Our plants machine small metal parts. People still load the machines by hand, two shifts a day, beside coolant spray. We need a small six-axis industrial arm with a two-finger gripper that stands on the floor between two machines and moves parts from one to the other. We run the arms and repair them ourselves, so our fitters must be able to change a worn drive on site with hand tools. An arm must not drop its load or lose its position when power fails or the controller is unplugged.

The arm connects by one cable to our existing controller cabinet, which holds the motor amplifiers and the stop circuit. It also needs two air lines and a signal line as far as the elbow.

We need 3,000 arms a year. The maker builds robots and has its own foundry and machine shop. It cuts no gears, and it assembles by hand.

| Need | Target or limit |
|---|---|
| Payload at the tool face, gripper included | 7 kg |
| Reach, base axis to wrist centre | 927 mm |
| Base rotation | at least ±150° |
| Wrist bend with gripper fitted | at least ±110° |
| Speed of base, shoulder and elbow | at least 280°/s |
| Speed of forearm roll and wrist bend | at least 480°/s |
| Speed of tool rotation | at least 900°/s |
| Repeatability | 0.05 mm |
| Gripper opening | at least 75 mm |
| Mass with gripper | at most 40 kg |
| Width of the links above the base | at most 270 mm |
| Base with its sockets, mating plugs excluded | within 250 × 250 mm, centred on the bolts |
| Floor fixing | four M10 on a 160 mm square |
| Tool face | hole pattern of ISO 9409-1-31.5-4-M5 |
| Sealing | IP67 |
| Supply | 200 V three-phase, 1,000 W average |
| Change of any motor or belt | arm stays bolted down |

The designer's answer:

**What a stretched arm asks of its joints**

I call the axes S (base), L (shoulder), U (elbow), R (forearm roll), B (wrist bend) and T (tool). The shoulder stands 40 mm forward of S. A 445 mm lower arm, a 40 mm rise at the elbow and a 440 mm forearm give 40 + 445 + √(440² + 40²) = 927 mm to the wrist centre. The tool face is 80 mm further out.

The worst steady load is on L with the arm level. The payload gives 7 × 9.81 × 0.967 = 66 N m. The arm's own weight brings this to about 140 N m, or 150 N m with the load in the gripper; both are estimates to be tested. Two shifts a day mean that rated torque, not peak, has to hold this.

**Where the motors can go in 270 mm of width**

The simplest layout puts each motor behind its reducer on the joint axis. The 600 W shoulder motor with brake and encoder is 161 mm long, and the whole shoulder drum is 147 mm. Outside the joint the motor would break the width limit. So the L and U motors lie crosswise in the web of the lower arm, 64 mm apart for 60 mm frames, and drive by belts under one cover. Over both covers the arm measures 2 × (99 + 19) = 236 mm.

The wrist has the same problem. A 200 W motor is 76 mm long and the fork is 63 mm wide inside. The B and T motors therefore lie across the forearm. T's belt drives a cross shaft on the B axis, and a mitre gear pair turns the motion toward the tool.

**Two cheeks, so the harness stays inside**

A lower arm with one cheek would be lighter. But the L and U reducers are closed cup units, so the harness would have to pass outside the joint, in the coolant. With two cheeks, the reducer enters through one and a hollow hub with a 38 mm bore carries the other side. The harness runs through the hubs. S and R use flat hollow reducers for the same reason.

**Torque and speed, joint by joint**

All six reducers are strain-wave units with crossed-roller bearings, chosen for low backlash. I assume 0.6 to 0.8 efficiency for belt, seals and gears together.

- L: 1.91 N m × 114.3 × 0.8 = 174 N m rated, against about 150. The controller caps the peak at 300 N m to spare the belt.
- U: 1.27 × 84 × 0.8 = 85 N m. A 6.1 kg part in the fingers takes 6.1 × 9.81 × 0.664 = 40, and the gripper 5. The 40 left would carry 18 kg at the forearm's middle, over half the arm's mass.
- S carries no weight about its axis. It has 74 N m rated and 151 peak for acceleration.
- R and B: 24 N m each. A 6.1 kg part in the fingers, 222 mm from the B axis, takes 13 N m, and the gripper itself about 1.
- T: 9 N m, which holds 7 kg up to 130 mm off the axis.

Speed sets the ratios. L at 315°/s needs 52.5 × 114.3 = 6,000 rpm, exactly its motor's limit. T at 1,000°/s needs 6,667 of 6,700 rpm.

The S bearing is rated for 500 N m of tilt. L's 300 N m peak passes through it and leaves 200 N m for weight and inertia forces, whose worst sum has yet to be worked out.

**Joining reducers to aluminium**

Friction under the output screws carries the torque. L has eight M8 on a 35 mm circle, so 300 N m needs 300 / (8 × 0.0175 × 0.15) = 14 kN a screw; class 12.9 gives up to about 29. Steel rings spread the heads' load on the cast wall, and the tightening torque has to be set to what that wall bears when warm. Pilots centre the outputs. On S, L, U and R one dowel in a short radial slot sets the angle, so two close fits never fight each other.

**Castings and covers at 3,000 a year**

The lower arm cut from solid would start as a 135 × 198 × 556 mm block of 40 kg. Pressure die casting would wash out the sand cores that its channels need. The links' seven main pieces are therefore A356 gravity die castings, mostly round sand cores, heat-treated and then machined. This asks for draft, even walls of about 5 mm and 1.5 mm of stock on machined faces. Strength doesn't set the forearm's tube wall: at 100 mm outside and 90 inside, U's 130 N m peak gives 130,000 × 50 / 1.69 million = 4 MPa.

The covers are thin open domes, so they are A380 pressure die castings with 2.5 mm walls. Flat plates are laser-cut. Pulleys are turned from toothed bar. Motors, reducers, belts, bearings, mitre gears and the gripper, without its fingertips, are bought.

**Keeping coolant out**

The four long covers stand on their screw bosses, metal to metal. That fixes the squeeze of a 2 mm foam loop in a 1.3 mm rebate. The screws lie inside the loop, so each has a bonded seal washer in a machined seat. The bottom plate, the connector plate and the elbow cover sit on 1.5 mm rubber drawn down to 1.2 mm. Lip seals close the joints.

**Harness, air and stored position**

One bundle rises through S, crosses into the cable-side cheek, enters the elbow through the U hub and reaches the wrist motors through R. Acetal sleeves with 24 and 15 mm bores keep it off the fast input shafts. Two 4 mm air tubes and the signal lines end at the elbow. The gripper's cable runs outside in two coils, which give slack for R, B and T.

A lithium cell behind the connector plate feeds the encoders when the controller is unplugged. Changing an encoder lead inside the arm still loses that joint's zero. Slots or holes on both sides of each joint's seam take a key to set it again.

**Assembly and repair**

The S and R drives are built on the bench, with the belt visible, and fitted as units. Holes in their plates reach the driven pulley's screws, and windows let a gauge reach the belt. Motors slide 1.5 mm each way to tension the belts. The L and U reducers come out through the belt-side cheek, but their output screws are reached from the other side, so the hub and harness must come out first. The R drive comes out through the elbow's back, once the leads of the B and T motors are drawn out of its sleeve; R, B and T then need their zeros set again.

The S drive goes in from below, before the bottom plate closes the base. It can't pass the 60 × 72 mm connector window, so the arm must be lifted to reach it. To change a worn S reducer, the turret and all above it must come off the pedestal. How fitters can do that on site with hand tools, and where a hoist takes hold, must be settled before release.

**Check against the brief**

The model doesn't yet have the changes called for below. All of them hold up its release.

- Payload 7 kg: steady torques lie within the motors' ratings at full reach. L needs about 150 of its 174 N m, and whether its motor can give that all day in the heat of a closed arm has to be worked out; acceleration to be tested. The gripper uses 0.9 kg of it. Its 12 N m, shared by two knuckles with a 57 mm lever, gives about 105 N a finger. At friction 0.3 that holds 63 N, barely a 6 kg part at rest. Heavy parts need shaped fingertips. These must replace the flat ones and hold by form, not friction; they have to be drawn to the buyer's parts and tested wet, at full acceleration.
- Reach: met, 927 mm.
- Base rotation: met, ±170°. Its pin and rubber buffer stop a slow overrun, not the loaded arm at full speed. The other joints have no hard stop and rely on the controller. S, L and U need stops that take the full blow; its energy has to be worked out, and S may lose some of its 20° in hand.
- Wrist bend with gripper: met, ±125°, where the controller stops it before the palm meets the fork.
- Speeds: met by gearing, at 315°/s or more for S, L and U, 550 for R and B, and 1,000 for T while B stands still. Bending B at full speed can add 73 rpm to the T motor, which then no longer reaches 1,000°/s but still 900. L and T have almost no motor speed in reserve.
- Repeatability: to be tested.
- Gripper opening: met, 85 mm.
- Mass: 34.9 kg as modelled. The changes called for here may add 5.1 kg at most, to be checked.
- Width: met, 236 mm.
- Base: met; the controller socket reaches furthest, 113 mm from the axis against 125.
- Floor fixing: met.
- Tool face: hole pattern met. The centring recess is 20 mm wide and 5 mm deep, for tools that centre on the standard's pilot; with one of 12 mm they would need an adapter.
- IP67: to be tested for the arm; missed by the gripper, whose worm and linkage are open. A sealed one that opens 75 mm, clears the fork at ±110° of wrist bend and holds without power must replace it; extra mass comes off the part's.
- Supply: 200 V met; 1,000 W average to be tested, as the motors total 2,000 W.
- Load and position without power: every arm joint has a brake and the gripper's worm is meant to lock itself; to be tested. Position is kept with the controller unplugged.
- Air and signal lines to the elbow: met.
- One controller cable: met in the arm. The gripper's 24 V and data take 4 of the 18 poles that the motors leave free in the controller socket; through the signal socket on the base they would need a second cable. The buyer has still to confirm that the cabinet can feed them, with 1 A and RS-485.
- Motor and belt change with the arm bolted down: met for R, B and T, missed for S, L and U. The pedestal needs a hatch, and enough height to lower the S drive and draw it out; both have to be worked out, with the stiffness they cost. With an L or U motor or belt off, no brake holds the arm; with a reducer and its hub out, no bearing carries it either. Both joints need a brace that bears the arm's full weight and leaves the reducer and hub free to come out, and the castings need pads strong enough to bolt it to; brace and pads have to be worked out too.
- Two-shift life of belts, reducers and moving cables: to be tested.

design.py (build123d, millimetres) builds the pieces and their assembly, and ends with product, the parts list, where each made piece names the folder of its shop programs. Its other words: bodies: what moves as one, the first standing still; joins: how the copies of a body hold; joints: a tree, each at 0 in the pose drawn; loops: pins that close a linkage; couples: gears, screws, belts and cables; cables: drawn only; order: each copy with the way it comes from, and how far; show: about six seconds of the product at work; stands: false if it is held, hung or bolted down; mounted: what a wall, door or bench holds; yearly: how many are made in a year; spec: the ratings, loads, sizes and flows of such a product; drives: what moves each axis; tools: tool points with their payload; tolerances: datums, sizes and fits that matter, by piece. Part 1 of 4:

FILE: design.py
"""Six-axis handling arm, 7 kg payload and 927 mm reach, with a two-finger gripper."""

import math
from bisect import bisect
from collections import namedtuple
from functools import cache
from itertools import accumulate

from build123d import *


X, Y, Z = Vector(1, 0, 0), Vector(0, 1, 0), Vector(0, 0, 1)
UP, DOWN = (Align.CENTER, Align.CENTER, Align.MIN), (Align.CENTER, Align.CENTER, Align.MAX)
SIDES = (-1, 1)

# ---- Axes. Each link is built about its own axis, +x forward; the L, U and B belts lie on the +y side.
SHOULDER_X, SHOULDER_Z = 40, 330
ARM_LENGTH, ELBOW_RISE, FOREARM_LENGTH, FLANGE_X = 445, 40, 440, 80
POSE = dict(S=-11, L=-9, U=-9, R=0, B=60, T=-25)
RANGE = dict(S=(-170, 170), L=(-65, 145), U=(-70, 190), R=(-190, 190), B=(-135, 135), T=(-360, 360))
SPEED = dict(S=375, L=315, U=410, R=550, B=550, T=1000)
# The ranges are the bare arm's. With the gripper on, the controller's tool zone ends B at 125 degrees, before the palm meets the fork.

# ---- Shop sizes
STOCK, WALL, DRAFT = 1.5, 5, 2  # on cast faces that are machined; of the castings; degrees
PRINT = 20  # length of a core print
LEAD_IN, SLIP, GRIP = 0.5, 0.03, 0.02  # chamfer of a seat; clearance of a pilot, off the shaft; the seat of a bearing or dowel is so much under size
LIGHT_GRIP = 0.01  # the same for the small bearings, which have less play to give
GASKET, GASKET_GAP = 1.5, 1.2  # as cut, and as squeezed; the screws through a gasket are drawn down to this gap
GASKET_W = 3.5  # the band under a flat plate is narrow, so that the plate squeezes it between the screws too
FOAM, REBATE_W, REBATE_H = 2, 3, 1.3  # the long covers stand on their bosses, and squeeze a foam loop into a rebate round the rim
ZERO_W, ZERO_DEPTH, ZERO_LENGTH = 2, 2, 3  # a slot or hole on each side of a joint's seam; a key that enters both sets its zero
AIR_D = 13.157  # pipe thread G1/4, of the air unions
PITCH = {3: 0.5, 4: 0.7, 5: 0.8, 6: 1, 8: 1.25, 10: 1.5, 12: 1.5, AIR_D: 1.337, 16: 1.5}
LENGTHS = (6, 8, 10, 12, 16, 20, 25, 30, 35, 40)  # preferred, of stock screws and dowels
CLEAR = {3: 3.4, 4: 4.5, 5: 5.5, 6: 6.6, 8: 9, 10: 12}
HEAD = {3: 5.5, 4: 7, 5: 8.5, 6: 10, 8: 13, 10: 16}
SOCKET = {3: 2.5, 4: 3, 5: 4, 6: 5, 8: 6, 10: 8}
# Bore, outside and thickness. The long covers' screws stand inside the foam loop and are sealed; M5 screws with a short grip are locked
BONDED, LOCKING = "Bonded seal washer", "Wedge lock washer"
WASHERS = {BONDED: (4.5, 7, 1), LOCKING: (5.4, 10.8, 1.8)}
SLOT_PLAY = 0.5  # a reducer's output is centred by its pilot and clocked by one dowel, whose hole is so much longer along the radius

# ---- Pedestal
FOOT, FOOT_H, FOOT_R, FOOT_GAP = 190, 14, 13, 96
ANCHORS = [(x * 80, y * 80) for x in SIDES for y in SIDES]  # four holes of 12 for M10, on a square of 160
ANCHOR_WASHER = (10.5, 20, 2)
SKIRT, SKIRT_Z, NECK_R, PEDESTAL_H = 187, 8, 81, 198
SCOOP_R = 20
DATUM_Y, DATUM_W, DATUM_H = 100, 54, 8
DECK_Z = 184  # underside of the deck that carries the S reducer
PEDESTAL_ROOM = [(SKIRT_Z - 3, 175, 86), (160, 157, 66), (DECK_Z - 1, 152, 72)]  # height, width, corner radius
SKIRT_WALL, SKIRT_HOLLOW = 6.5, (21, 150)  # between these heights the room follows the skirt
LAND_Z, LAND, LAND_CORNER = 7, 183, 46  # gasket land under the skirt
BOTTOM_SCREWS = [(a * u, b * v) for u, v in ((86, 40), (40, 86)) for a in SIDES for b in SIDES]
BOTTOM_T = 2.5
PANEL_X, PANEL_W, PANEL_H, PANEL_Z, PANEL_R, PANEL_T = -96, 84, 92, 60, 10, 5  # connector face
PANEL_WINDOW = (60, 72, 7)
PANEL_WALL, PANEL_POCKET = 11, (76, 80, 8)  # the face is cored from behind to this wall
PANEL_SCREWS = [(y * 36, z) for y in SIDES for z in (-37, 0, 37)]
PLUG_AT, PLUG_CUTOUT, PLUG_FLANGE, PLUG_SCREWS = (12, 0), (24, 46), (34, 66), (24, 57)  # controller socket
USER_AT, AIR_AT, PORT_D = (-18, 23), [(-18, 0), (-18, -22)], 16  # user socket and air inlets
PANEL_EARTH = (12, -29)  # under the socket's flange, which seals its hole
STOP_R, STOP_PIN, STOP_DROP = 90, (10, 24), 8  # the steel stop pin meets the buffer just past 170 degrees
STOP_W, STOP_BACK, STOP_TOP = 12, -94, 197  # the rib at the back
BUFFER_T, BUFFER_H, BUFFER_REACH, BUFFER_SCREW = 3, 24, 9.5, 17  # its rubber cap: wall, height, length of the legs, screw below the top
# Seats of the grease inlet and the leak-test port: outward, to the side, and height. The reducers are greased for life, so the inlet ends blind
NECK_PLUGS, NECK_PLUG_ANGLE, NECK_SPOT_D = [(82, 0, 188), (84, -4, 169)], -68, 13
PORT_BOSS_R, PORT_WALL = 8.5, 9  # inside, behind the leak-test port and wider than its spot face

# ---- Turret
TURRET_Z, SHELF_Z, SHELF_R, TURRET_HALF, TURRET_BACK_Z = 199, 256, 6, 50, 280
DRUM_R, DRUM_HALF, DRUM_BLEND = 59.5, 73.5, 8
TURRET_GROOVE, TURRET_DECK_Z, TURRET_THROAT = (69.5, 76.5), 249, 85
LUG_R, LUG_W, LUG_TOP, LUG_LEAN = 9, 26, 224, 6
TURRET_PAD, TURRET_PAD_Z, TURRET_PAD_Y, TURRET_PAD_HOLES = (46, 22), 236, 84, 25
DRUM_PLUG_AT = (33, -50)

# ---- Lower arm. An outline is a band round circles (x, z, radius); a negative radius is a hollow.
CHEEK_IN, CHEEK_PAD, PAD_Y, SEAM_Y = 75, 83, 86, 99  # inner face, pads of the reducers and of the hubs, rim
ARM_OUTLINE = [(0, 0, 61), (215, 158, -200), (343, 250, -330), (0, ARM_LENGTH, 50), (526, 245, 600), (376, 125, 450)]
WEB_X, WEB_HALF = -29, 45
WEB_MARKS, MARK_D, MARK_DEPTH = [(0, 175), *[(s * 80, z) for s in SIDES for z in (128, 232)]], 10, 0.4  # the ejectors' marks on the web's front: y, z
WINDOWS = [(93, -1, 28, 44, 5), (262, 1, 33, 70, 10)]  # crest of the web, way it opens, flare at the faces, corner radius, crown of the cheeks
ARM_SCREWS = [(39, 48), (8.5, 170), (8.5, 284), (34.5, 400), (-48.5, 400), (-66, 284), (-67.5, 170), (-61, 48)]
COVER_RISE, COVER_ROLL, COVER_WALL, COVER_SEAT, COVER_STOCK = 19, 41, 2.5, 3.5, 0.5
WASHER_SEAT = COVER_SEAT - WASHERS[BONDED][2]  # in the long covers
# A spot face centres each bonded washer within 0.1, so that its lip, 5.4 outside, lies 0.45 wide at least round the drilled hole
SEAT_D, SEAT_DEPTH, SEALED_HOLE = WASHERS[BONDED][1] + 0.2, 0.6, 4.3
BOSS_R, RECESS_R = 6, 4.3
RIM_BOSS_R = 4.5  # round the covers' screws in the cheeks; slim, so that the walls feed them
ARM_PLATE_Y, ARM_PLATE_SCREWS = 84, [(x, z) for x in (-58, 0) for z in (104, 247)]
HARNESS_Y, HARNESS_D, CLAMP_REACH, CLAMP_AT = -100, 24, 18, [(-39, 70), (-38, 330)]  # harness clamps in the cable-side cheek
HUB_D, HUB_BORE, HUB_FLANGE, HUB_T, HUB_PCD, HUB_N = 50, 38, 76, 4, 64, 6  # support hubs
HUB_BEARING, HUB_SEAL_W, HUB_SHOULDER = (50, 65, 7), 8, 61  # 6810

# ---- Elbow. A row is x, half width, bottom, top and fullness (2 is an ellipse).
ELBOW_R, ELBOW_BACK, NOSE_X = 50, -56, 72
ELBOW_ROWS = [(-60, 60, -55, 99, 3.8), (-38, 60, -57, 100, 3.8), (-16, 61, -55, 100, 3.6), (4, 61, -45, 100, 3.2), (24, 60, -28, 100, 2.6),
              (44, 57, -18, 97, 2.1), (60, 53, -13, 93, 2), (76, 50, -10, 90, 2)]
ELBOW_WALL = 4.5
DOME_ROWS = [(0, 60, -55, 99, 3.8), (14, 58, -52, 95, 3.7), (28, 54, -46, 85, 3.5), (40, 46, -37, 69, 3.2), (48, 34, -25, 51, 2.7),
             (52, 18, -9, 32, 2.3)]  # depth behind the seam
ELBOW_SCREWS = [(s * y, z) for s in SIDES for y, z in ((35, 86), (53.5, 22), (44, -34))]
CREST = [(7, 28, 60, 97, 5), (12, 30, 60, 108, 6), (62, 20, 60, 91, 2.5)]  # ridge on the nose
TOP_Z = 101
ACCESSORY = [(x, s * 25) for x in (-42, -4) for s in SIDES]  # four M8, 15 deep
SOCKET_X, SOCKET_PAD = -23, 26  # user socket on top
OUTLETS, OUTLET_Z, OUTLET_DEPTH, OUTLET_WALL, TOOL_PORT_D = (-21, 0, 21), 54, 48, 6, 12  # the tool cable's socket and two air outlets
MARK_PAD = (60, 24, 22, 14, 54)  # zero mark: x, z, length, height, half width over it
R_PLATE_X, R_PLATE_SCREWS = 8, [(-35, 60), (35, 60), (0, 75)]

# ---- Forearm
ROOT_X, TUBE_R, TUBE_END, TUBE_FADE = 73, 50, 178, 262
TUBE_LINES, LINE_W = (103, 170), 1.6  # two fine rings round the tube
FORK_IN, PRONG_PAD, FORK_PAD, FORK_SEAM, WRIST_R = 31.5, 36.5, 38, 44, 36  # inner face, pads of the reducer and of the hub, rim
FORK_OUTLINE = [(235, 0, 51), (340, 29, 80), (430, -156, -120), (FOREARM_LENGTH, 0, WRIST_R), (430, 156, -120), (340, -29, 80)]
FORK_ROOT = [(347, 56), (352, 28), (375, 6)]  # the wedge between the prongs, x and z
FORK_WALL = 4.5
TUBE_ROOM = [(ROOT_X + 38, 90, 90, 44), (162, 90, 90, 44), (180, 74, 89, 36), (TUBE_FADE, 72, 91, 8)]  # x, width, height, corner radius
FORK_SCREWS = [(190.5, 0), (325, 44.5), (325, -44.5), (415, 30.6), (415, -30.6)]
FORK_RISE, FORK_ROLL = 15, 32
FORK_PADS, FORK_PAD_SIZE, FORK_PAD_HOLES, FORK_PAD_RISE = (214, 403), (36, 16), 20, 16.5
WRIST_PLATE_Y, WRIST_PLATE_SCREWS = 34, [(x * 7, z * 38) for x in SIDES for z in SIDES]
WRIST_PAD_T = 8  # the lugs under those screws; thin, so that the wall feeds them
TUBE_PLUG_X = 116

# ---- Wrist
WRIST_HALF, WRIST_FACE, WRIST_FLANGE_T = 30, 44, 7
CAP_R, CAP_END, CAP_FLOOR, CAP_BORE = 31, 73.5, 50, 56
CAP_LUGS, CAP_LUG_R, CAP_LUG_END = [(y * 21, z * 30) for y in SIDES for z in SIDES], 4.5, 68
WRIST_PORTS = [(70, -7.5), (93, 3.5)]  # grease plugs: angle from the nose, and y
WRIST_BEARING, WRIST_SEAL_W, WRIST_CAVITY = (35, 47, 7), 4, 36  # 6807
CROSS_BEARING, PINION_BEARING = (8, 16, 5), (10, 22, 6)  # 688 and 6900
CROSS_START, PINION_START, PINION_STOP = 18.5, 20, 42.5  # where the bearings lie, from the wrist centre
CROSS_SEAL, SHIM = (10, 14, 3), 0.3  # a shim behind each bevel gear is picked, from 0.1 to 0.5, to set the mesh
MATCH = 0.02  # each way, on the spacers and shoulders between a bevel shaft's two bearings, so that clamping doesn't load their balls
WRIST_HUB_FLANGE, WRIST_HUB_T, WRIST_HUB_PCD = 52, 2.5, 44
BEVEL_TEETH, BEVEL_MODULE, BEVEL_FACE, BEVEL_BACK, BEVEL_BORE, BEVEL_FLAT = 18, 1, 4, 13, 5, 2
T_UNIT = dict(size=14, ratio=50, limits=(9, 23), tilt=50, pcd=47, cup=(48, 71.5), race=(57.5, 65.5), race_d=46, out_d=48, face=72, out_pcd=42,
              pilot=16, shaft=8, flat=3.3, hub_end=60)  # the T reducer, with a cup gear set; lengths from the wrist centre
CAP_RECESS = (38.5, 2.5)  # clears the mouth of that cup
FLANGE_D, FLANGE_RIM, FLANGE_RECESS = 60, 5.5, 20
TOOL_PCD, TOOL_PIN = 31.5, 5  # the hole pattern of ISO 9409-1-31.5-4-M5

# ---- Gripper, in its own frame: x across the fingers, z along the T axis
COUPLING_D, COUPLING_T, COUPLING_PILOT, PALM_SCREWS = 75, 13, 50, [(x * 18, y * 25) for x in SIDES for y in SIDES]
PALM_BASE, PALM_HALF, PALM_SLOT, PALM_TOP = 14, 15, 10.6, 73
KNUCKLE_AT, LINK_AT, LINK, KNUCKLE = (30.5, 53), (12.7, 59.5), (37.5, 43), (31.5, -4)
STROKE, FINGER_SWING, PIN_D, WORM_R, WORM_RATIO = 85, 46, 5, 5, 50
FINGER_W, LINK_W, KNUCKLE_W, DISTAL_W = 27, 39, 10, 14
TIP_Z, TIP_LENGTH, TIP_W, TIP_BLADE, TIP_FOOT, PAD_T = 109, 38, 22, 6, (18, 9), 2
TIP_SCREWS = [(12.5, y * 4) for y in SIDES]

# ---- Bought drive units and belts
# Strain-wave reducers: a catalogue gear set, sealed in a case with a crossed-roller bearing. The flexspline is 2.54 mm across for each step
# of its size. limits are that set's highest mean and repeated peak torque, in N m. Lengths run from the output face; reach ends at the input's.
# S and R have flat sets with a short cup round a hollow input. body is the circular spline, and tilt the moment that the bearing allows.
Hollow = namedtuple("Hollow", "size ratio limits tilt d body front rear length cup case_pcd case_n case_m out_d out_pcd out_m reach in_d in_pcd pilot bore passage")
FLAT_32 = Hollow(32, 50, (75, 151), tilt=500, d=130, body=110, front=12, rear=30, length=46, cup=22, case_pcd=120, case_n=12, case_m=4,
                 out_d=100, out_pcd=66, out_m=6, reach=8, in_d=46, in_pcd=38, pilot=33, bore=31, passage=50)
FLAT_20 = Hollow(20, 50, (24, 39), tilt=156, d=90, body=70, front=12, rear=25, length=36, cup=14, case_pcd=80, case_n=8, case_m=4,
                 out_d=62, out_pcd=46, out_m=4, reach=33, in_d=35, in_pcd=28, pilot=23, bore=21, passage=38)
# L, U and B have sets with the full cup. The flange, of diameter d, is the circular spline; the body round the cup is also a seal's track.
Cartridge = namedtuple("Cartridge", "size ratio limits d body flange race case_pcd case_n case_m out_d out_pcd out_m screws dowel spigot reach in_d in_pcd pilot")
EIGHT = [22.5 + 45 * k for k in range(8)]  # where the output's screws lie; B's leave a gap for the bevel pinion
SIZE_32 = Cartridge(32, 80, (217, 395), d=110, body=90, flange=12, race=15, case_pcd=100, case_n=12, case_m=5,
                    out_d=68, out_pcd=35, out_m=8, screws=EIGHT, dowel=(58, 6), spigot=22, reach=57, in_d=40, in_pcd=30, pilot=20)
SIZE_25 = Cartridge(25, 80, (113, 178), d=88, body=72, flange=12, race=12, case_pcd=80, case_n=12, case_m=4,
                    out_d=54, out_pcd=35, out_m=6, screws=EIGHT, dowel=(44, 5), spigot=22, reach=47, in_d=26, in_pcd=18, pilot=12)
SIZE_17 = Cartridge(17, 50, (34, 44), d=61, body=50, flange=6, race=5.5, case_pcd=55.5, case_n=12, case_m=3,
                    out_d=36, out_pcd=27, out_m=4, screws=range(70, 291, 44), dowel=None, spigot=10, reach=30, in_d=22, in_pcd=15, pilot=10)
SEAL_W, O_CORD, INPUT_M, SPIGOT_H, LID_T = 8, 1.5, 3, 3, 2
EFFICIENCY = dict(S=0.7, L=0.8, U=0.8, R=0.6, B=0.6, T=0.6)  # of belt, seals and gears together; small and flat sets lose most
TORQUE_LIMIT = dict(L=300, U=130)  # the controller's, in N m, where the belt's teeth bear less than the reducer
PRESSURE_RINGS = dict(S=(13, 3), L=(14, 3), U=(14, 3), R=(9, 3), B=(7.5, 1.5))  # width and thickness of the steel under the output's screw heads
# Servo motor on the standard 60 frame, with a short shaft: lengths of stator, brake and encoder, then its shaft, what goes on it, its plug and its torques.
Motor = namedtuple("Motor", "stator brake encoder shaft shoulder reach key end_m plate rim outer_rim plug rated peak")
MOTOR_600 = Motor(88, 47, 26, 14, 10, 23, 5, 5, 4, 1.5, 2.5, 10, 1.91, 6.69)  # 6000 rpm
MOTOR_400 = Motor(66, 36, 24, 14, 10, 23, 5, 5, 4, 1.5, 2.5, 10, 1.27, 4.46)  # 6000 rpm
MOTOR_200 = Motor(42, 20, 14, 8, 8, 17, 3, 3, 3, 1, 2, 8, 0.637, 2.23)  # 6700 rpm
FRAME, FRAME_R, FRAME_T, MOTOR_PILOT, MOTOR_PCD, MOTOR_M, TENSION = 60, 6, 7, 50, 70, 5, 1.5
# Toothed belt: pitch, width, back and pitch line above the pulley's tips; then its pulleys' width, and floor and depth of their grooves (ISO 17396).
Belt = namedtuple("Belt", "pitch width back line face floor depth")
AT5, WIDE_AT5, AT3 = Belt(5, 10, 1.5, 0.6, 12, 2.7, 1.1), Belt(5, 16, 1.5, 0.6, 18, 2.7, 1.1), Belt(3, 6, 0.8, 0.2, 8.5, 1.65, 1)
GROOVE_FLANK = 25
Stage = namedtuple("Stage", "motor belt pinion wheel length rim")  # teeth of the two pulleys, length of the belt, diameter of the pinion's rims
STAGES = dict(S=Stage(MOTOR_400, WIDE_AT5, 20, 33, 225, 35), L=Stage(MOTOR_600, AT5, 28, 40, 465, 48), U=Stage(MOTOR_400, AT5, 20, 21, 580, 35),
              R=Stage(MOTOR_200, AT3, 30, 38, 201, 32), B=Stage(MOTOR_200, AT3, 30, 38, 501, 32), T=Stage(MOTOR_200, AT3, 30, 24, 351, 32))
T_SETBACK = 1.5  # of the cross shaft's pulley from the motor's; its rim holds the T belt off the bosses in the forearm cover
NUT_STRIP = (10, 5)  # width and thickness; two lie over each motor's slots
S_PLATE_Z, S_PLATE_SCREWS = 142, [(x, s * y) for x, y in ((24, 58), (-42, 46)) for s in SIDES]
POST_R, EARTH_AT = 7, (-8, -42)
# The S and R belts lie behind their plates: a gauge reaches both spans through windows, and the driven pulley's screws pass through holes.
BELT_WINDOWS, ACCESS_D = dict(S=(9, [(9, s * 27.5) for s in SIDES]), R=(8, [(s * 17, 27) for s in SIDES])), 6.5
SLEEVES = dict(S=(29, 27, 24, 95), R=(19, 18, 15, 94))  # outside, holes for its ends, bore, length between its shoulders
GUIDE_T, SLEEVE_END, SLEEVE_PLAY = 2, 5, 0.4
BARB, BARB_LENGTH, SLIT_W, SLIT_DEPTH = 0.4, 3, 4, 18  # the four fingers that snap a sleeve into its motor plate
BOARD, BOARD_T, BOARD_X, BOARD_GAP, BOARD_PLUG = (42, 60), 1.6, -50, 50, (15, -15)  # its cell lies just behind the connector window
BOARD_SCREWS = [(x * 14, y * 26) for x in SIDES for y in SIDES]
HOLDER_PEGS = (2.64, [(s * 6, s * 23.25) for s in SIDES])  # of the AA cell holder


# ---- Drawing aids

def facing(x, y, z, way):
    """The plane through a point that looks along an axis."""
    return Plane((x, y, z), x_dir=Y if way.X else X, z_dir=way)


def ring(plane, pcd, count, start=0):
    """Points on a bolt circle."""
    turns = [math.radians(start + 360 * k / count) for k in range(count)]
    return [plane.from_local_coords((pcd / 2 * math.cos(t), pcd / 2 * math.sin(t))) for t in turns]


def ring_at(plane, pcd, angles):
    return [ring(plane, pcd, 1, angle)[0] for angle in angles]


def spots(plane, points):
    return [plane.from_local_coords(p) for p in points]


def band(circles, inset=0):
    """The face inside a band that runs anticlockwise round circles (x, y, radius), set in by inset."""
    rounds = [(Vector(x, y), r - inset) for x, y, r in circles]
    normals = []
    for (a, ra), (b, rb) in zip(rounds, rounds[1:] + rounds[:1]):
        normals.append(math.atan2((b - a).Y, (b - a).X) - math.acos((ra - rb) / (b - a).length))
    on = lambda k, t: rounds[k][0] + Vector(math.cos(t), math.sin(t)) * rounds[k][1]
    edges = []
    for k, (_, r) in enumerate(rounds):
        start, end = normals[k - 1], normals[k]
        sweep = (end - start) % math.tau if r > 0 else -((start - end) % math.tau)
        edges.append(Edge.make_three_point_arc(on(k, start), on(k, start + sweep / 2), on(k, end)))
        edges.append(Edge.make_line(on(k, end), on((k + 1) % len(rounds), end)))
    return Face(Wire(edges))


def rounded(width, height, radius, x=0, y=0):
    """Circles for the band of a rectangle with round corners."""
    return [(x + a * (width / 2 - radius), y + b * (height / 2 - radius), radius) for a, b in ((1, -1), (1, 1), (-1, 1), (-1, -1))]


def oblong(length, width, upright=False):
    """Circles for the band of a slot."""
    return [(0, s * (length - width) / 2, width / 2) if upright else (s * (length - width) / 2, 0, width / 2) for s in SIDES]


def polygon(points):
    return Face(Wire.make_polygon(points))


def section(plane, half, low, high, fullness, inset=0):
    """A full oval on the plane; both halves lean in from the middle, for draft."""
    half, mid, tall, lean = half - inset, (low + high) / 2, (high - low) / 2 - inset, 0.025
    edges = []
    for side in SIDES:
        turns = [k * math.pi / 400 for k in range(401)]
        wide = [half * math.sin(t) ** (2 / fullness) if 0 < k < 400 else 0 for k, t in enumerate(turns)]
        fine = [Vector(side * w, mid - (tall - lean * w) * math.copysign(abs(math.cos(t)) ** (2 / fullness), math.cos(t))) for t, w in zip(turns, wide)]
        run = [0, *accumulate((b - a).length for a, b in zip(fine, fine[1:]))]
        marks = [(bisect(run, s := run[-1] * k / 12) - 1, s) for k in range(1, 12)]
        points = [fine[0], *(fine[i] + (fine[i + 1] - fine[i]) * ((s - run[i]) / (run[i + 1] - run[i])) for i, s in marks), fine[-1]]
        ways = [Vector(way * side, lean).normalized() * (run[-1] / 12) for way in (1, -1)]
        edges.append(Edge.make_spline(points, ways, parameters=list(range(13)), scale=False))
    return plane * Face(Wire(edges))


def turned(profile, plane=Plane.XY, mode=Mode.ADD):
    """Revolves a profile of (radius, height) about the plane's normal."""
    revolve(plane * polygon([(r, 0, h) for r, h in profile]), Axis(plane.origin, plane.z_dir), mode=mode)


def boss(plane, face, height, mode=Mode.ADD, draft=DRAFT):
    """A pad whose top is the band on the plane; it widens toward its root, height below."""
    loft([plane.offset(-height) * band(face, -height * math.tan(math.radians(draft))), plane * band(face)], ruled=True, mode=mode)


def post(points, way, radius, height, mode=Mode.ADD):
    """Round bosses whose tops lie at the points and look along way."""
    with Locations(*[Plane(p, z_dir=way) for p in points]):
        Cone(radius + height * math.tan(math.radians(DRAFT / 2)), radius, height, align=DOWN, mode=mode)


# Holes go in from their points, against way. kind: drill, ream, tap, flat (a counterbore or spot face) or bore (a seat with a lead-in).
Holes = namedtuple("Holes", "points way d depth kind through", defaults=("drill", False))
REAMED, REAM_ROOM = 0.1, 0.8  # what a reamer takes a side, and the drilled depth under it


def tap_drill_depth(holes):
    return holes.depth if holes.through else holes.depth + 3 * PITCH[holes.d]


def sink(*groups):
    """Cuts groups of holes into the part that is being built."""
    tools = []
    for h in groups:
        r = h.d / 2
        profile = [(0, 0), (r, 0), (r, -h.depth), (0, -h.depth)]
        if h.kind == "bore":
            profile[1:2] = [(r + LEAD_IN, 0), (r, -LEAD_IN)]
        if h.kind == "tap" and not h.through:
            core, floor = r - PITCH[h.d] / 2, -tap_drill_depth(h)
            profile[3:] = [(core, -h.depth), (core, floor), (0, floor)]
        if h.kind == "ream" and not h.through:
            profile[3:] = [(r - REAMED, -h.depth), (r - REAMED, -h.depth - REAM_ROOM), (0, -h.depth - REAM_ROOM)]
        tool = Solid.revolve(polygon([(r, 0, z) for r, z in profile]), 360, Axis.Z)
        tools += [Plane(p, z_dir=h.way) * tool for p in h.points]
    add(tools, mode=Mode.SUBTRACT)


def skim(plane, d):
    """A spot face: takes the stock off above the plane."""
    return Holes([plane.offset(2 * STOCK).origin], plane.z_dir, d, 2 * STOCK, "flat")


def skim_posts(points, way, radius):
    return Holes([Vector(p) + way * 2 * STOCK for p in points], way, 2 * radius + 2, 2 * STOCK, "flat")


# A slot that is cut from above way: the ends of its floor, and its depth.
Slot = namedtuple("Slot", "start end way depth")


def zero_slot(plane, radius, angle, depth=ZERO_LENGTH):
    """Notches the rim of a round face."""
    floor = plane.offset(-depth)
    return Slot(*[ring(floor, 2 * r, 1, angle)[0] for r in (radius + ZERO_W, radius - ZERO_DEPTH + ZERO_W / 2)], plane.z_dir, depth)


def cheek_slot(edge, way):
    """Notches a cheek's outer edge across the seam from a drum's slot; edge is a point where its inner face ends."""
    floor = Vector(edge) - way * ZERO_DEPTH
    return Slot(floor + Y * ZERO_W, floor - Y * (ZERO_LENGTH + 1), way, ZERO_DEPTH)


def notch(*slots):
    for start, end, way, depth in slots:
        floor = Plane((start + end) / 2, x_dir=end - start, z_dir=way)
        extrude(floor * band(oblong((end - start).length + ZERO_W, ZERO_W)), depth + 1, dir=way, mode=Mode.SUBTRACT)


def rebate(plane, outline):
    """Cuts the foam loop's rebate into a rim that lies on the plane."""
    extrude(plane * (band(outline, -0.5) - band(outline, REBATE_W)), REBATE_H, both=True, mode=Mode.SUBTRACT)


def pitch_radius(belt, teeth):
    return belt.pitch * teeth / math.tau


def centres(axis):
    """The centre distance that an axis's belt gives."""
    _, belt, pinion, wheel, length, _ = STAGES[axis]
    free, step = length - belt.pitch * (pinion + wheel) / 2, pitch_radius(belt, wheel - pinion)
    return (free + math.sqrt(free ** 2 - 8 * step ** 2)) / 4


# ---- The joints. drum and seat lie on the reducer's output face and look toward its pulley: the first in the link that has the drum,
# the second in the link that carries the motor. The output is screwed to a wall; mouth is where the drum ends.
# S and R: the case sits in the drum, and the wall belongs to the motor's link.
Joint = namedtuple("Joint", "gear drum seat wall mouth")
HOLLOW = dict(
    S=Joint(FLAT_32, facing(0, 0, DECK_Z + 12, -Z), facing(0, 0, DECK_Z + 12, -Z), 12, TURRET_Z - DECK_Z - 12),
    R=Joint(FLAT_20, facing(NOSE_X - 2, 0, 0, -X), facing(NOSE_X - 2, 0, ELBOW_RISE, -X), 10, ROOT_X - NOSE_X + 2))
# L, U and B: the drum slides between two cheeks with room to spare. The reducer is then pushed in through one cheek, to which its flange is
# screwed, and through a seal in the drum's mouth; its output is screwed to a wall inside the drum, from the other side. It comes out the same way.
Fork = namedtuple("Fork", "gear drum seat wall mouth cheek seal room")  # thickness of the cheek; the seal's outside and width; bore behind it


def forked(gear, drum_at, seat_at, wall, half, inner, pad, seal, room):
    y = pad + gear.flange - gear.reach
    return Fork(gear, *[facing(x, y, z, Y) for x, z in (drum_at, seat_at)], wall, half - y, pad - inner, seal, room)


FORKED = dict(
    L=forked(SIZE_32, (SHOULDER_X, SHOULDER_Z), (0, 0), 12, DRUM_HALF, CHEEK_IN, CHEEK_PAD, (110, SEAL_W), 104),
    U=forked(SIZE_25, (0, 0), (0, ARM_LENGTH), 7, DRUM_HALF, CHEEK_IN, CHEEK_PAD, (90, SEAL_W), 84),
    B=forked(SIZE_17, (0, 0), (FOREARM_LENGTH, 0), 6, WRIST_HALF, FORK_IN, PRONG_PAD, (62, 5), 52))
JOINTS = {axis: (HOLLOW | FORKED)[axis] for axis in "SLURB"}
# Each motor's flange, looking along its shaft, in the frame of the link that carries it.
MOTORS = dict(
    S=facing(centres("S"), 0, S_PLATE_Z, Z),
    L=facing(WEB_X, ARM_PLATE_Y, math.sqrt(centres("L") ** 2 - WEB_X ** 2), Y),
    U=facing(WEB_X, ARM_PLATE_Y, ARM_LENGTH - math.sqrt(centres("U") ** 2 - WEB_X ** 2), Y),
    R=facing(R_PLATE_X, 0, ELBOW_RISE - centres("R"), X),
    B=facing(FOREARM_LENGTH - centres("B"), WRIST_PLATE_Y, 0, Y),
    T=facing(FOREARM_LENGTH - centres("T"), -WRIST_PLATE_Y, 0, -Y))


def case_ring(gear, plane):
    return ring(plane, gear.case_pcd, gear.case_n, 180 / gear.case_n)


def input_ring(gear, plane):
    return ring(plane, gear.in_pcd, 3, 180)


def output_ring(gear, plane):
    """The places of the output's screws, and of its dowel, which lies on the plane's x axis."""
    if isinstance(gear, Cartridge):
        return ring_at(plane, gear.out_pcd, gear.screws), ring(plane, gear.dowel[0], 1) if gear.dowel else []
    places = ring(plane, gear.out_pcd, 10)
    return places[1:5] + places[6:], places[:1]


def dowel_size(gear):
    return gear.dowel[1] if isinstance(gear, Cartridge) else gear.out_m


def output_holes(axis, plane):
    """Screw and dowel holes through the output's wall, whose face lies on the plane."""
    gear, depth = JOINTS[axis].gear, JOINTS[axis].wall + STOCK
    screws, dowels = output_ring(gear, plane)
    return [Holes(screws, plane.z_dir, CLEAR[gear.out_m], depth, "drill", True),
            *([Holes(dowels, plane.z_dir, dowel_size(gear) - GRIP, depth, "ream", True)] if dowels else [])]


def ring_seat(axis):
    """The spot face for the pressure ring, on the far side of the output's wall."""
    joint = JOINTS[axis]
    plane = joint.seat.offset(joint.wall) if axis in HOLLOW else -joint.drum.offset(-joint.wall)
    return skim(plane, joint.gear.out_pcd + PRESSURE_RINGS[axis][0] + 1)


def drum_holes(axis):
    """The seat of a hollow reducer's case, its seal and the sleeve's guide."""
    gear, plane, _, _, mouth = HOLLOW[axis]
    way, floor = plane.z_dir, plane.offset(-gear.rear)
    return [Holes([plane.offset(-mouth).origin], way, gear.d, gear.rear - mouth, "bore"),
            Holes([floor.origin], way, gear.body, gear.length - gear.rear + GUIDE_T + 0.3, "bore"),
            Holes(case_ring(gear, floor), way, gear.case_m, 2 * gear.case_m + 1.5, "tap")]


def wall_holes(axis):
    """The way for a hollow reducer's input through its wall, and the holes round it."""
    gear, _, seat, wall, _ = HOLLOW[axis]
    face = Plane(seat.origin, x_dir=seat.x_dir, z_dir=-seat.z_dir)
    return [Holes([seat.origin], face.z_dir, gear.passage, wall + STOCK, "bore", True), *output_holes(axis, face)]


def drum_core(axis):
    """Adds the cored room for a hollow reducer, with stock, and its print."""
    gear, plane = HOLLOW[axis][:2]
    wide, slim, step, end = gear.d / 2 - STOCK, gear.body / 2 - STOCK, STOCK - gear.rear, -gear.length - GUIDE_T - 2
    turned([(0, PRINT), (wide, PRINT), (wide, step), (slim, step), (slim, end), (0, end)], plane)


def socket_holes(axis):
    """The seal's seat in a drum's mouth, and the room down to the output's wall."""
    _, plane, _, _, mouth, _, (seal, width), room = FORKED[axis]
    return [Holes([plane.offset(mouth).origin], Y, seal, width + 0.5, "bore"),
            Holes([plane.offset(mouth - width).origin], Y, room, mouth - width, "flat"), pilot_hole(axis), *output_holes(axis, plane)]


def pilot_hole(axis):
    """For the output's spigot. It is finished from the far side, in line with the support bearing's seat."""
    gear, plane, _, wall = FORKED[axis][:4]
    return Holes([plane.origin], Y, gear.spigot, wall + STOCK, "bore", True)


def socket_profile(axis, end, draft=0):
    """The cored room in front of the output's wall, with stock: (radius, height)."""
    _, _, _, _, mouth, _, (seal, width), room = FORKED[axis]
    wide, slim, step = seal / 2 - STOCK, room / 2 - STOCK, mouth - width + 1
    return [(0, mouth + end), (wide, mouth + end), (wide - draft, step), (slim, step), (slim - draft, STOCK)]


def socket_core(axis):
    """Adds that room and its print, and the neck that joins it to the core behind the wall."""
    gear, plane, _, wall = FORKED[axis][:4]
    neck, back = gear.spigot / 2 - STOCK, -wall - 2 * STOCK
    turned([*socket_profile(axis, PRINT), (neck, STOCK), (neck, back), (0, back)], plane)


def socket_wall(axis, radius):
    """Leaves the output's wall, and the drum in front of it, standing in a core."""
    joint = FORKED[axis]
    with Locations(joint.drum.offset(-joint.wall - STOCK)):
        Cylinder(radius + 1, joint.wall + joint.mouth + 2 * STOCK, align=UP, mode=Mode.SUBTRACT)


def cheek_holes(axis, rim):
    """A cartridge's seat in its cheek: the recess for its flange, which starts at the rim, the bore and the screw holes."""
    gear, _, seat, _, _, cheek, _, _ = FORKED[axis]
    pad = seat.offset(gear.reach - gear.flange)
    return [Holes([pad.origin + Y * (rim - pad.origin.Y)], Y, gear.d + 1, rim - pad.origin.Y, "flat"),
            Holes([pad.origin], Y, gear.body, cheek, "bore", True), Holes(case_ring(gear, pad), Y, gear.case_m, cheek, "tap", True)]


def support_holes(x, z):
    """The seat of the support bearing and its seal, in the cable-side end of a drum."""
    at = [Vector(x, -DRUM_HALF, z)]
    depth = HUB_SEAL_W + 1 + HUB_BEARING[2]
    return [Holes(at, -Y, HUB_BEARING[1] - GRIP, depth, "bore"), Holes(at, -Y, HUB_SHOULDER, depth + WALL + 1, "flat", True)]


def support_core(x, z, radius):
    """Adds the cored room of a drum, which leaves a collar for the support bearing."""
    end, collar, hole = DRUM_HALF - WALL - 1, DRUM_HALF - HUB_SEAL_W - 1 - HUB_BEARING[2] - WALL, HUB_SHOULDER / 2 - STOCK
    outer = HUB_BEARING[1] / 2 + WALL + 1
    turned([(0, -45), (radius, -45), (radius - 1, end), (outer, end), (outer, collar), (hole, collar), (hole, DRUM_HALF + PRINT), (0, DRUM_HALF + PRINT)],
           facing(x, 0, z, -Y))


def drum(x, z, radius, half):
    """Adds a barrel along y, with stock on its ends and draft from its middle."""
    end, lean = half + STOCK, half * math.tan(math.radians(0.7))
    turned([(0, -end), (radius - lean, -end), (radius, 0), (radius - lean, end), (0, end)], facing(x, 0, z, Y))


def drum_root(part, x, z, radius):
    """The edges where a barrel meets the rest of its link."""
    on_barrel = lambda p: abs(math.hypot(p.X - x, p.Z - z) - radius) < 1.2 and 0.1 < abs(p.Y) < DRUM_HALF
    return [e for e in part.edges() if e.geom_type != GeomType.LINE and all(on_barrel(e @ t) for t in (0.1, 0.5, 0.9))]


def face_off(*planes):
    """Takes off all that lies beyond each plane."""
    for plane in planes:
        split(bisect_by=plane, keep=Keep.BOTTOM)


# ---- Pedestal

PANEL = facing(PANEL_X, 0, PANEL_Z, -X)
LAND_OUTLINE = [(a * u, b * v, 4) for a, b, turn in ((1, 1, 1), (-1, 1, -1), (-1, -1, 1), (1, -1, -1))
                for u, v in ((LAND / 2 - 4, LAND_CORNER - 3), (LAND_CORNER - 3, LAND / 2 - 4))[::turn]]
S_POSTS = [Vector(x, y, S_PLATE_Z + MOTOR_400.plate) for x, y in S_PLATE_SCREWS]
NECK_WAY = X.rotate(Axis.Z, NECK_PLUG_ANGLE)
NECK_SEATS = [NECK_WAY * out + Z.cross(NECK_WAY) * aside + Z * z for out, aside, z in NECK_PLUGS]
BUFFER_TAP = Holes([Vector(STOP_BACK - BUFFER_SCREW * math.tan(math.radians(1)), 0, STOP_TOP - BUFFER_SCREW)], -X, 4, 7, "tap")
PEDESTAL_SLOT = zero_slot(Plane.XY.offset(PEDESTAL_H), NECK_R, 90)

CORNERS = [Plane.XY.rotated((0, 0, turn)) for turn in range(0, 360, 90)]


def skirt(wall=0):
    """Adds a square that runs up into a round neck, with a scoop over each foot; with wall, the room in it."""
    top, square, neck = PEDESTAL_H + STOCK, SKIRT - 2 * wall, 2 * (NECK_R - wall)
    scoop = rounded(80, 80, SCOOP_R, ANCHORS[-1][0] + 40 - SCOOP_R, ANCHORS[-1][1] + 40 - SCOOP_R)
    loft([Plane.XY.offset(SKIRT_Z) * band(rounded(square, square, 4)), Plane.XY.offset(top) * band(rounded(neck, neck, neck / 2 - 2))], ruled=True)
    for corner in CORNERS:
        loft([corner.offset(SKIRT_Z - 1) * band(scoop, 1.5 - wall), corner.offset(top) * band(scoop, -1 - wall)], ruled=True, mode=Mode.SUBTRACT)


@cache
def pedestal_skin():
    toe = FOOT / 2 - FOOT_R
    with BuildPart() as skin:
        skirt()
        for corner in CORNERS:
            heel = FOOT_GAP / 2 + 4
            foot = [(FOOT / 2 - 3, heel, 3), (toe, toe, FOOT_R), (heel, FOOT / 2 - 3, 3)]
            loft([corner.offset(z) * band(foot, inset) for z, inset in ((-STOCK, 0.4), (SKIRT_Z, 0), (FOOT_H - 1, 0.2), (FOOT_H, 1.2))], ruled=True)
            loft([corner.offset(z) * band(rounded(36, 36, 12, 74, 74), inset) for z, inset in ((SKIRT_Z, 0), (FOOT_H, 0.3))], ruled=True)
        boss(facing(0, 0, LAND_Z - STOCK, -Z), LAND_OUTLINE, SKIRT_Z - LAND_Z + STOCK)
        boss(facing(0, 10 - DATUM_Y - STOCK + 0.3, SKIRT_Z + DATUM_H, Z), rounded(DATUM_W, 20, 3), DATUM_H)
        pad_top = PANEL_Z + PANEL_H / 2 + 2
        boss(facing(PANEL_X - STOCK + 15, 0, pad_top, Z), rounded(30, PANEL_W + 2, 1), pad_top - SKIRT_Z, draft=1)
        boss(facing(STOP_BACK + 12, 0, STOP_TOP, Z), rounded(24, STOP_W, 3), STOP_TOP + 1 - pad_top, draft=1)
    return skin.part


@cache
def pedestal_room():
    with BuildPart() as room:
        skirt(SKIRT_WALL)
        face_off(facing(0, 0, SKIRT_HOLLOW[0], -Z), facing(0, 0, SKIRT_HOLLOW[1], Z))
        loft([Plane.XY.offset(z) * band(rounded(w, w, r)) for z, w, r in PEDESTAL_ROOM], ruled=True)
        extrude(PANEL.offset(-PANEL_WALL) * band(rounded(*PANEL_POCKET)), -PANEL_WALL)
        post([p - Z * STOCK for p in S_POSTS], -Z, POST_R, DECK_Z - S_PLATE_Z, Mode.SUBTRACT)
        post([p for p in spots(PANEL.offset(-12), PANEL_SCREWS) if p.Z < SKIRT_HOLLOW[0] + 5], X, 5, 5, Mode.SUBTRACT)
        post([NECK_SEATS[1] - NECK_WAY * PORT_WALL], -NECK_WAY, PORT_BOSS_R, PORT_WALL - 1, Mode.SUBTRACT)
        post([(0, 0, PEDESTAL_H + STOCK)], Z, FLAT_32.passage / 2 - STOCK - 0.5, PEDESTAL_H - DECK_Z + 4)
    return room.part


PEDESTAL_HOLES = dict(
    below=[Holes([Vector(x, y, 0) for x, y in ANCHORS], -Z, CLEAR[10], FOOT_H, "drill", True),
           Holes([Vector(x, y, LAND_Z) for x, y in BOTTOM_SCREWS], -Z, 4, 9, "tap"),
           skim_posts(S_POSTS, -Z, POST_R), Holes(S_POSTS, -Z, 5, 10, "tap")],
    above=[Holes([Z * PEDESTAL_H], Z, FLAT_32.out_d, PEDESTAL_H - HOLLOW["S"].seat.origin.Z, "bore"), *wall_holes("S")],
    behind=[Holes(spots(PANEL, PANEL_SCREWS), -X, 4, 7.5, "tap"), BUFFER_TAP],
    neck=[Holes([p + NECK_WAY * 6 for p in NECK_SEATS], NECK_WAY, NECK_SPOT_D, 6, "flat"), Holes(NECK_SEATS[:1], NECK_WAY, 6, 10, "tap"),
          Holes(NECK_SEATS[1:], NECK_WAY, 6, PORT_WALL, "tap", True)])


def make_pedestal():
    with BuildPart() as part:
        add(pedestal_skin())
        add(pedestal_room(), mode=Mode.SUBTRACT)
        face_off(facing(0, 0, 0, -Z), facing(0, 0, PEDESTAL_H, Z), PANEL, facing(0, -DATUM_Y, 0, -Y))
        extrude(facing(0, 0, LAND_Z, -Z) * band(LAND_OUTLINE, -0.5), 2 * STOCK, mode=Mode.SUBTRACT)
        extrude(PANEL * band(rounded(*PANEL_WINDOW)), -24, mode=Mode.SUBTRACT)
        sink(*sum(PEDESTAL_HOLES.values(), []), ring_seat("S"))
        notch(PEDESTAL_SLOT)
    return part.part


def buffer_sides(grow):
    """Seen from above, at its foot and at its top; the rib's back lies on x = 0."""
    lean = BUFFER_H * math.tan(math.radians(1))
    return [Plane.XY.offset(z) * band(rounded(40, STOP_W, 3, 20), -grow - wider) for z, wider in ((-BUFFER_H, lean), (0, 0))]


def make_stop_buffer():
    """Wraps the stop rib, and takes the pin's blow from either side."""
    with BuildPart() as part:
        loft(buffer_sides(BUFFER_T), ruled=True)
        loft(buffer_sides(0), ruled=True, mode=Mode.SUBTRACT)
        face_off(facing(BUFFER_REACH, 0, 0, X))
        sink(Holes([Vector(-BUFFER_T - 1, 0, -BUFFER_SCREW)], -X, CLEAR[4], BUFFER_T + 2))
    return part.part


# ---- Turret

TURRET_PAD_FACE = facing(0, -TURRET_PAD_Y, TURRET_PAD_Z, -Y)
DRUM_PLUG = Vector(*DRUM_PLUG_AT, SHOULDER_Z + DRUM_R - 3)
TURRET_SLOTS = dict(below=zero_slot(facing(0, 0, TURRET_Z, -Z), NECK_R, -90), cable_side=zero_slot(facing(SHOULDER_X, -DRUM_HALF, SHOULDER_Z, -Y), DRUM_R, 180))


def turret_profile(inset):
    """The side view of the body between neck and drum."""
    return band([(-NECK_R, TURRET_Z, 20), (NECK_R, TURRET_Z, 20), (SHOULDER_X, SHOULDER_Z, DRUM_R - 1.5), (-NECK_R + 12, TURRET_BACK_Z - 20, 20)], inset)


def stop_lug():
    """Round in front, where it holds the stop pin; its top leans back from the lower arm's web."""
    front, back, low, high = STOP_R + LUG_R - 2, STOP_R - LUG_W, TURRET_Z + 3.2, LUG_TOP - 3
    side = [(x, z, 3) for x, z in ((front, low), (front, low + 5), (front - LUG_LEAN, high), (back, high), (back, low))]
    with BuildPart() as lug:
        loft([facing(0, y, 0, -Y) * band(side, abs(y) / 20) for y in (-LUG_W, 0, LUG_W)], ruled=True)
        extrude(Plane.XY.offset(TURRET_Z) * band([(NECK_R - 10, 0, LUG_W / 2), (STOP_R, 0, LUG_R)]), LUG_TOP - TURRET_Z + 1, mode=Mode.INTERSECT)
    return lug.part


@cache
def turret_skin():
    """A round neck under a crosswise drum, with the stop lug in front."""
    lug = stop_lug()
    with BuildPart() as skin:
        with Locations((0, 0, TURRET_Z - STOCK)):
            Cylinder(NECK_R, SHOULDER_Z + DRUM_R - TURRET_Z, align=UP)
        for side in SIDES:
            shelf = [(side * (TURRET_HALF + 9), SHELF_Z + 10, 9), (side * 120, SHELF_Z + 7, 9), (side * 120, 420, 9), (side * (TURRET_HALF + 9), 420, 9)]
            extrude(facing(0, 0, 0, X) * band(shelf[::side]), NECK_R + 1, both=True, mode=Mode.SUBTRACT)
        fillet([e for e in skin.edges() if abs((e @ 0.5).Y) > TURRET_HALF - 1 and abs((e @ 0.5).X) > 10 and SHELF_Z < (e @ 0.5).Z < SHOULDER_Z], SHELF_R)
        loft([facing(0, y, 0, -Y) * turret_profile(abs(y) / 25) for y in (-NECK_R - 1, 0, NECK_R + 1)], ruled=True, mode=Mode.INTERSECT)
        drum(SHOULDER_X, SHOULDER_Z, DRUM_R, DRUM_HALF)
        fillet(drum_root(skin, SHOULDER_X, SHOULDER_Z, DRUM_R), DRUM_BLEND)
        add(lug)
        boss(TURRET_PAD_FACE, oblong(*TURRET_PAD), 9, draft=6)
    return skin.part


@cache
def turret_core():
    with BuildPart() as core:
        extrude(facing(0, 0, 0, -Y) * turret_profile(WALL + 1.5), TURRET_HALF - WALL, both=True)
        with Locations((0, 0, TURRET_DECK_Z + WALL + 2)):
            Cylinder(NECK_R - WALL, 2 * DRUM_R + SHOULDER_Z - SHELF_Z, align=UP, mode=Mode.INTERSECT)
        support_core(SHOULDER_X, SHOULDER_Z, DRUM_R - WALL)
        socket_wall("L", DRUM_R)
        post([DRUM_PLUG - Z * 10], -Z, 8, 10, Mode.SUBTRACT)
        socket_core("L")
        drum_core("S")
        turned([(0, DECK_Z + 50), (TURRET_THROAT / 2, DECK_Z + 50), (TURRET_THROAT / 2, SHELF_Z + 6), (0, SHELF_Z + 6)])
        inner, outer = TURRET_GROOVE
        foot = TURRET_Z - STOCK
        turned([(0, foot - PRINT), (NECK_R + 1, foot - PRINT), (NECK_R + 1, foot), (outer, foot), (outer - 1, TURRET_DECK_Z - 3), (outer - 2.5, TURRET_DECK_Z),
                (inner + 2.5, TURRET_DECK_Z), (inner + 1, TURRET_DECK_Z - 3), (inner, foot), (0, foot)])
    return core.part


TURRET_HOLES = dict(
    below=[*drum_holes("S"), Holes([Vector(STOP_R, 0, TURRET_Z)], -Z, STOP_PIN[0] - GRIP, STOP_PIN[1] - STOP_DROP, "ream")],
    belt_side=socket_holes("L"), above=[skim(Plane(DRUM_PLUG), 16), Holes([DRUM_PLUG], Z, 8, 10, "tap", True)],
    cable_side=[*support_holes(SHOULDER_X, SHOULDER_Z), Holes(ring(TURRET_PAD_FACE, TURRET_PAD_HOLES, 2), -Y, 5, 6, "tap")])


def make_turret():
    with BuildPart() as part:
        add(turret_skin())
        add(turret_core(), mode=Mode.SUBTRACT)
        sink(skim(facing(0, 0, TURRET_Z, -Z), 2 * NECK_R + 2), *[skim(facing(SHOULDER_X, s * DRUM_HALF, SHOULDER_Z, Y * s), 2 * DRUM_R + 2) for s in SIDES])
        sink(*sum(TURRET_HOLES.values(), []), ring_seat("L"))
        notch(*TURRET_SLOTS.values())
    return part.part


# ---- Lower arm

ARM_POSTS = [Vector(x, ARM_PLATE_Y, z) for x, z in ARM_PLATE_SCREWS]
CLAMP_POSTS = [Vector(x, HARNESS_Y + HARNESS_D / 2 + 2, z) for x, z in CLAMP_AT]
HUB_FACES = [facing(0, -PAD_Y, z, -Y) for z in (0, ARM_LENGTH)]
ARM_ZEROS = Holes([Vector(-radius - 1, -CHEEK_IN - 6, z) for _, z, radius in ARM_OUTLINE[::3]], -X, ZERO_W, ZERO_DEPTH + 1)  # for the key's pin


def web_marks():
    """Shallow dishes, square to the web's front."""
    front, marks = band(ARM_OUTLINE).outer_wire(), []
    for y, z in WEB_MARKS:
        outside = Vector(40, z)
        on = front.distance_to_with_closest_points(outside)[1]
        dish = Plane((on.X, y, on.Y), z_dir=(outside.X - on.X, 0, z - on.Y)).offset(-MARK_DEPTH)
        marks.append(Solid.make_cone(MARK_D / 2 - MARK_DEPTH, MARK_D / 2 + MARK_DEPTH, 2 * MARK_DEPTH, dish))
    return marks

@cache
def window(which, grow=0):
    """The opening between the cheeks at one end of the web; its edge rolls over toward both faces."""
    crest, way, flare, corner, crown = WINDOWS[which]
    faces = []
    for x in range(WEB_X - 60, 82, 10):
        t = abs(x - WEB_X) / WEB_HALF
        near = min(t, 1.1)
        slope = flare * (0.8 * near + 2.4 * near ** 3)
        edge = crest - way * (flare * (0.4 * near ** 2 + 0.6 * near ** 4) + slope * (t - near) + grow * math.hypot(1, slope / WEB_HALF))
        far = crest + way * 330
        half = CHEEK_IN + 0.5 + grow + crown * math.tanh(1.2 * t ** 3)
        faces.append(facing(x, 0, 0, X) * band(rounded(2 * half, abs(far - edge), corner + grow, 0, (far + edge) / 2)))
    z, radius, foot = ((0, 56, 14), (ARM_LENGTH, 49, 12))[which]  # the flat hub round the joint
    with BuildPart() as opening:
        loft(faces)
        for side in SIDES:
            with Locations(facing(0, side * (CHEEK_IN + grow), z, Y * side)):
                Cone(radius - grow, radius - grow + foot, 14, align=UP, mode=Mode.SUBTRACT)
    return opening.part


@cache
def arm_skin():
    """Two bowed cheeks and the web between them."""
    openings = [window(k) for k in range(len(WINDOWS))]
    with BuildPart() as skin:
        extrude(facing(0, 0, 0, -Y) * band(ARM_OUTLINE), SEAM_Y + STOCK, both=True)
        add(openings + web_marks(), mode=Mode.SUBTRACT)
    return skin.part


@cache
def arm_core():
    """The belt and cable channels in the cheeks, and the motor room through the web."""
    rim, openings = SEAM_Y + STOCK, [window(k, WALL) for k in range(len(WINDOWS))]
    with BuildPart() as core:
        extrude(facing(0, 0, 0, -Y) * band(ARM_OUTLINE, WALL), rim, both=True)
        for side in SIDES:
            post([Vector(x, side * rim, z) for x, z in ARM_SCREWS], Y * side, RIM_BOSS_R, rim - CHEEK_IN - 2, Mode.SUBTRACT)
        for z, gear in ((0, SIZE_32), (ARM_LENGTH, SIZE_25)):  # the pads run into the rim, which feeds them
            hub = HUB_FLANGE / 2 + 1
            boss(facing(0, -PAD_Y - STOCK, z, -Y), [(0, 0, hub), (hub, 0, 22)], PAD_Y - CHEEK_IN, Mode.SUBTRACT)
            post([Vector(0, CHEEK_PAD + STOCK, z)], Y, gear.d / 2 + 3, CHEEK_PAD - CHEEK_IN, Mode.SUBTRACT)
        post([p + Y * STOCK for p in ARM_POSTS], Y, POST_R - 1, 16, Mode.SUBTRACT)
        for p in ARM_POSTS:  # ribs tie the posts to the walls
            boss(facing(p.X + math.copysign(10, p.X - WEB_X), p.Y - 2, p.Z, Y), oblong(30, 8), 11, Mode.SUBTRACT)
        post(CLAMP_POSTS, -Y, BOSS_R, 10, Mode.SUBTRACT)
        add(openings, mode=Mode.SUBTRACT)
        for side, z, d in ((-1, 0, HUB_D), (-1, ARM_LENGTH, HUB_D), (1, 0, SIZE_32.body), (1, ARM_LENGTH, SIZE_25.body)):
            with Locations(facing(0, side * CHEEK_IN, z, Y * side)):
                Cylinder(d / 2 - STOCK, rim - CHEEK_IN, align=UP)
    return core.part


def rim_taps(points, y):
    return Holes([Vector(x, y, z) for x, z in points], Y * math.copysign(1, y), 4, 8, "tap")


HUB_BORES = Holes([face.origin for face in HUB_FACES], -Y, HUB_D, PAD_Y - CHEEK_IN, "bore", True)
ARM_HOLES = dict(
    belt_side=[*cheek_holes("L", SEAM_Y), *cheek_holes("U", SEAM_Y), skim_posts(ARM_POSTS, Y, POST_R - 0.5), rim_taps(ARM_SCREWS, SEAM_Y),
               Holes(ARM_POSTS, Y, 5, 10, "tap")],
    cable_side=[*[skim(face, HUB_FLANGE + 4) for face in HUB_FACES], HUB_BORES,
                Holes([p for face in HUB_FACES for p in ring(face, HUB_PCD, HUB_N)], -Y, 4, 7.2, "tap"),
                rim_taps(ARM_SCREWS, -SEAM_Y), Holes(CLAMP_POSTS, -Y, 4, 5.6, "tap")])


def make_lower_arm():
    with BuildPart() as part:
        add(arm_skin())
        add(arm_core(), mode=Mode.SUBTRACT)
        face_off(*[facing(0, s * SEAM_Y, 0, Y * s) for s in SIDES])
        for side in SIDES:
            rebate(facing(0, side * SEAM_Y, 0, -Y), ARM_OUTLINE)
        sink(*sum(ARM_HOLES.values(), []), ARM_ZEROS)
    return part.part


# ---- Covers: die-cast domes, built with their rim on z = 0

def dome(outline, rise, roll, wall=0):
    """Adds a crown over the outline, which rolls in by roll as it rises; with wall, the room under it."""
    turns = [math.radians(t) for t in (0, 18, 36, 52, 66, 78, 86)]
    lean = math.tan(math.radians(12))
    heights = [(rise - wall) * math.sin(t) for t in turns]
    loft([Plane.XY.offset(h) * band(outline, wall + (roll - wall - rise * lean) * (1 - math.cos(t)) + h * lean) for t, h in zip(turns, heights)])


def recesses(screws, rim, rise, seat, wall=0):
    """Cuts a pocket for each screw head down to seat, open toward the rim; with wall, leaves the bosses round them in a room."""
    for x, y in screws:
        out = (rim.distance_to_with_closest_points(Vector(x, y))[1] - Vector(x, y)).normalized() * 10
        slot = [(x, y, RECESS_R + wall), (x + out.X, y + out.Y, RECESS_R + wall + 0.5)]
        floor = -1 if wall else seat
        loft([Plane.XY.offset(floor) * band(slot), Plane.XY.offset(rise + 2) * band(slot, -rise / 25)], ruled=True, mode=Mode.SUBTRACT)


def washer_seats(screws):
    """The bonded washers' spot faces in the floors of the recesses, and the screws' holes under them."""
    seats = [Vector(x, y, WASHER_SEAT) for x, y in screws]
    return [Holes([p + Z * SEAT_DEPTH for p in seats], Z, SEAT_D, SEAT_DEPTH, "flat"), Holes(seats, Z, SEALED_HOLE, WASHER_SEAT, "drill", True)]


@cache
def arm_cover_body(wall=0):
    with BuildPart() as body:
        dome(ARM_OUTLINE, COVER_RISE, COVER_ROLL, wall)
        recesses(ARM_SCREWS, band(ARM_OUTLINE).outer_wire(), COVER_RISE, WASHER_SEAT + SEAT_DEPTH, wall)
    return body.part


def make_cable_cover():
    with BuildPart() as part:
        add(arm_cover_body())
        add(arm_cover_body(COVER_WALL), mode=Mode.SUBTRACT)
        sink(*washer_seats(ARM_SCREWS))
    return part.part


def make_belt_cover():
    with BuildPart() as part:
        add(mirror(make_cable_cover(), Plane.XZ, mode=Mode.PRIVATE))
    return part.part


FORK_PAD_TAPS = Holes([Vector(x, s * FORK_PAD_HOLES / 2, FORK_PAD_RISE) for x in FORK_PADS for s in SIDES], Z, 4, 5.6, "tap")  # accessory holes


@cache
def fork_cover_body(wall=0):
    with BuildPart() as body:
        dome(FORK_OUTLINE, FORK_RISE, FORK_ROLL, wall)
        recesses(FORK_SCREWS, band(FORK_OUTLINE).outer_wire(), FORK_RISE, WASHER_SEAT + SEAT_DEPTH, wall)
        if wall:
            post([p - Z * 9.5 for p in FORK_PAD_TAPS.points], -Z, 3.8, 9, Mode.SUBTRACT)
        else:
            for x in FORK_PADS:
                boss(facing(x, 0, FORK_PAD_RISE, Z), oblong(*FORK_PAD_SIZE, True), 7, draft=12)
    return body.part


def make_forearm_cover():
    with BuildPart() as part:
        add(fork_cover_body())
        add(fork_cover_body(COVER_WALL), mode=Mode.SUBTRACT)
        sink(*washer_seats(FORK_SCREWS), FORK_PAD_TAPS)
    return part.part


OUTLET_SEATS = [Vector(x, OUTLET_Z, OUTLET_DEPTH) for x in OUTLETS]
OUTLET_HOLES = [skim_posts(OUTLET_SEATS, Z, 9), Holes(OUTLET_SEATS[:1], Z, TOOL_PORT_D, OUTLET_WALL, "tap", True),
                Holes(OUTLET_SEATS[1:], Z, AIR_D, OUTLET_WALL, "tap", True)]


def dome_rim(inset=0):
    return section(Plane.XY, *DOME_ROWS[0][1:], inset)


@cache
def elbow_cover_body(wall=0):
    depth = DOME_ROWS[-1][0]
    with BuildPart() as body:
        loft([section(Plane.XY.offset(z - wall * (z / depth) ** 2), *row, wall * (1 - 0.6 * (z / depth) ** 4)) for z, *row in DOME_ROWS])
        pad = [(x, OUTLET_Z, 12 - wall) for x in OUTLETS[::2]]
        boss(Plane.XY.offset(OUTLET_DEPTH - (OUTLET_WALL if wall else 0)), pad, 22, draft=4)
        if wall:
            boss(facing(0, OUTLET_Z, OUTLET_DEPTH - OUTLET_WALL, -Z), [(x, 0, 10.5) for x in OUTLETS[::2]], 12, Mode.SUBTRACT, 4)
        recesses(ELBOW_SCREWS, dome_rim().outer_wire(), depth, COVER_SEAT, wall)
        if not wall:
            with Locations(*ELBOW_SCREWS):
                Cone(CLEAR[4] / 2, CLEAR[4] / 2 + 0.2, COVER_SEAT, align=UP, mode=Mode.SUBTRACT)
    return body.part


def make_elbow_cover():
    with BuildPart() as part:
        add(elbow_cover_body())
        add(elbow_cover_body(COVER_WALL), mode=Mode.SUBTRACT)
        sink(*OUTLET_HOLES)
    return part.part


# ---- Elbow housing

R_POSTS = [Vector(R_PLATE_X + MOTOR_200.plate, y, z) for y, z in R_PLATE_SCREWS]
ELBOW_TOPS = [Vector(x, y, TOP_Z) for x, y in ACCESSORY]
SOCKET_AT = Vector(SOCKET_X, 0, TOP_Z)
ELBOW_SLOTS = dict(nose=zero_slot(facing(NOSE_X, 0, ELBOW_RISE, X), TUBE_R, 0), cable_side=zero_slot(facing(0, -DRUM_HALF, 0, -Y), ELBOW_R, 180))

TOP_BED = rounded(62, 76, 8, SOCKET_X)  # milled over the pads on top


def elbow_loft(inset):
    """Adds the body, or the room in it; the wall is measured square to the sloping nose."""
    loft([section(facing(x, 0, 0, X), half, low + inset * (0.25 if 20 < x < 60 else 0), high, n, inset) for x, half, low, high, n in ELBOW_ROWS])
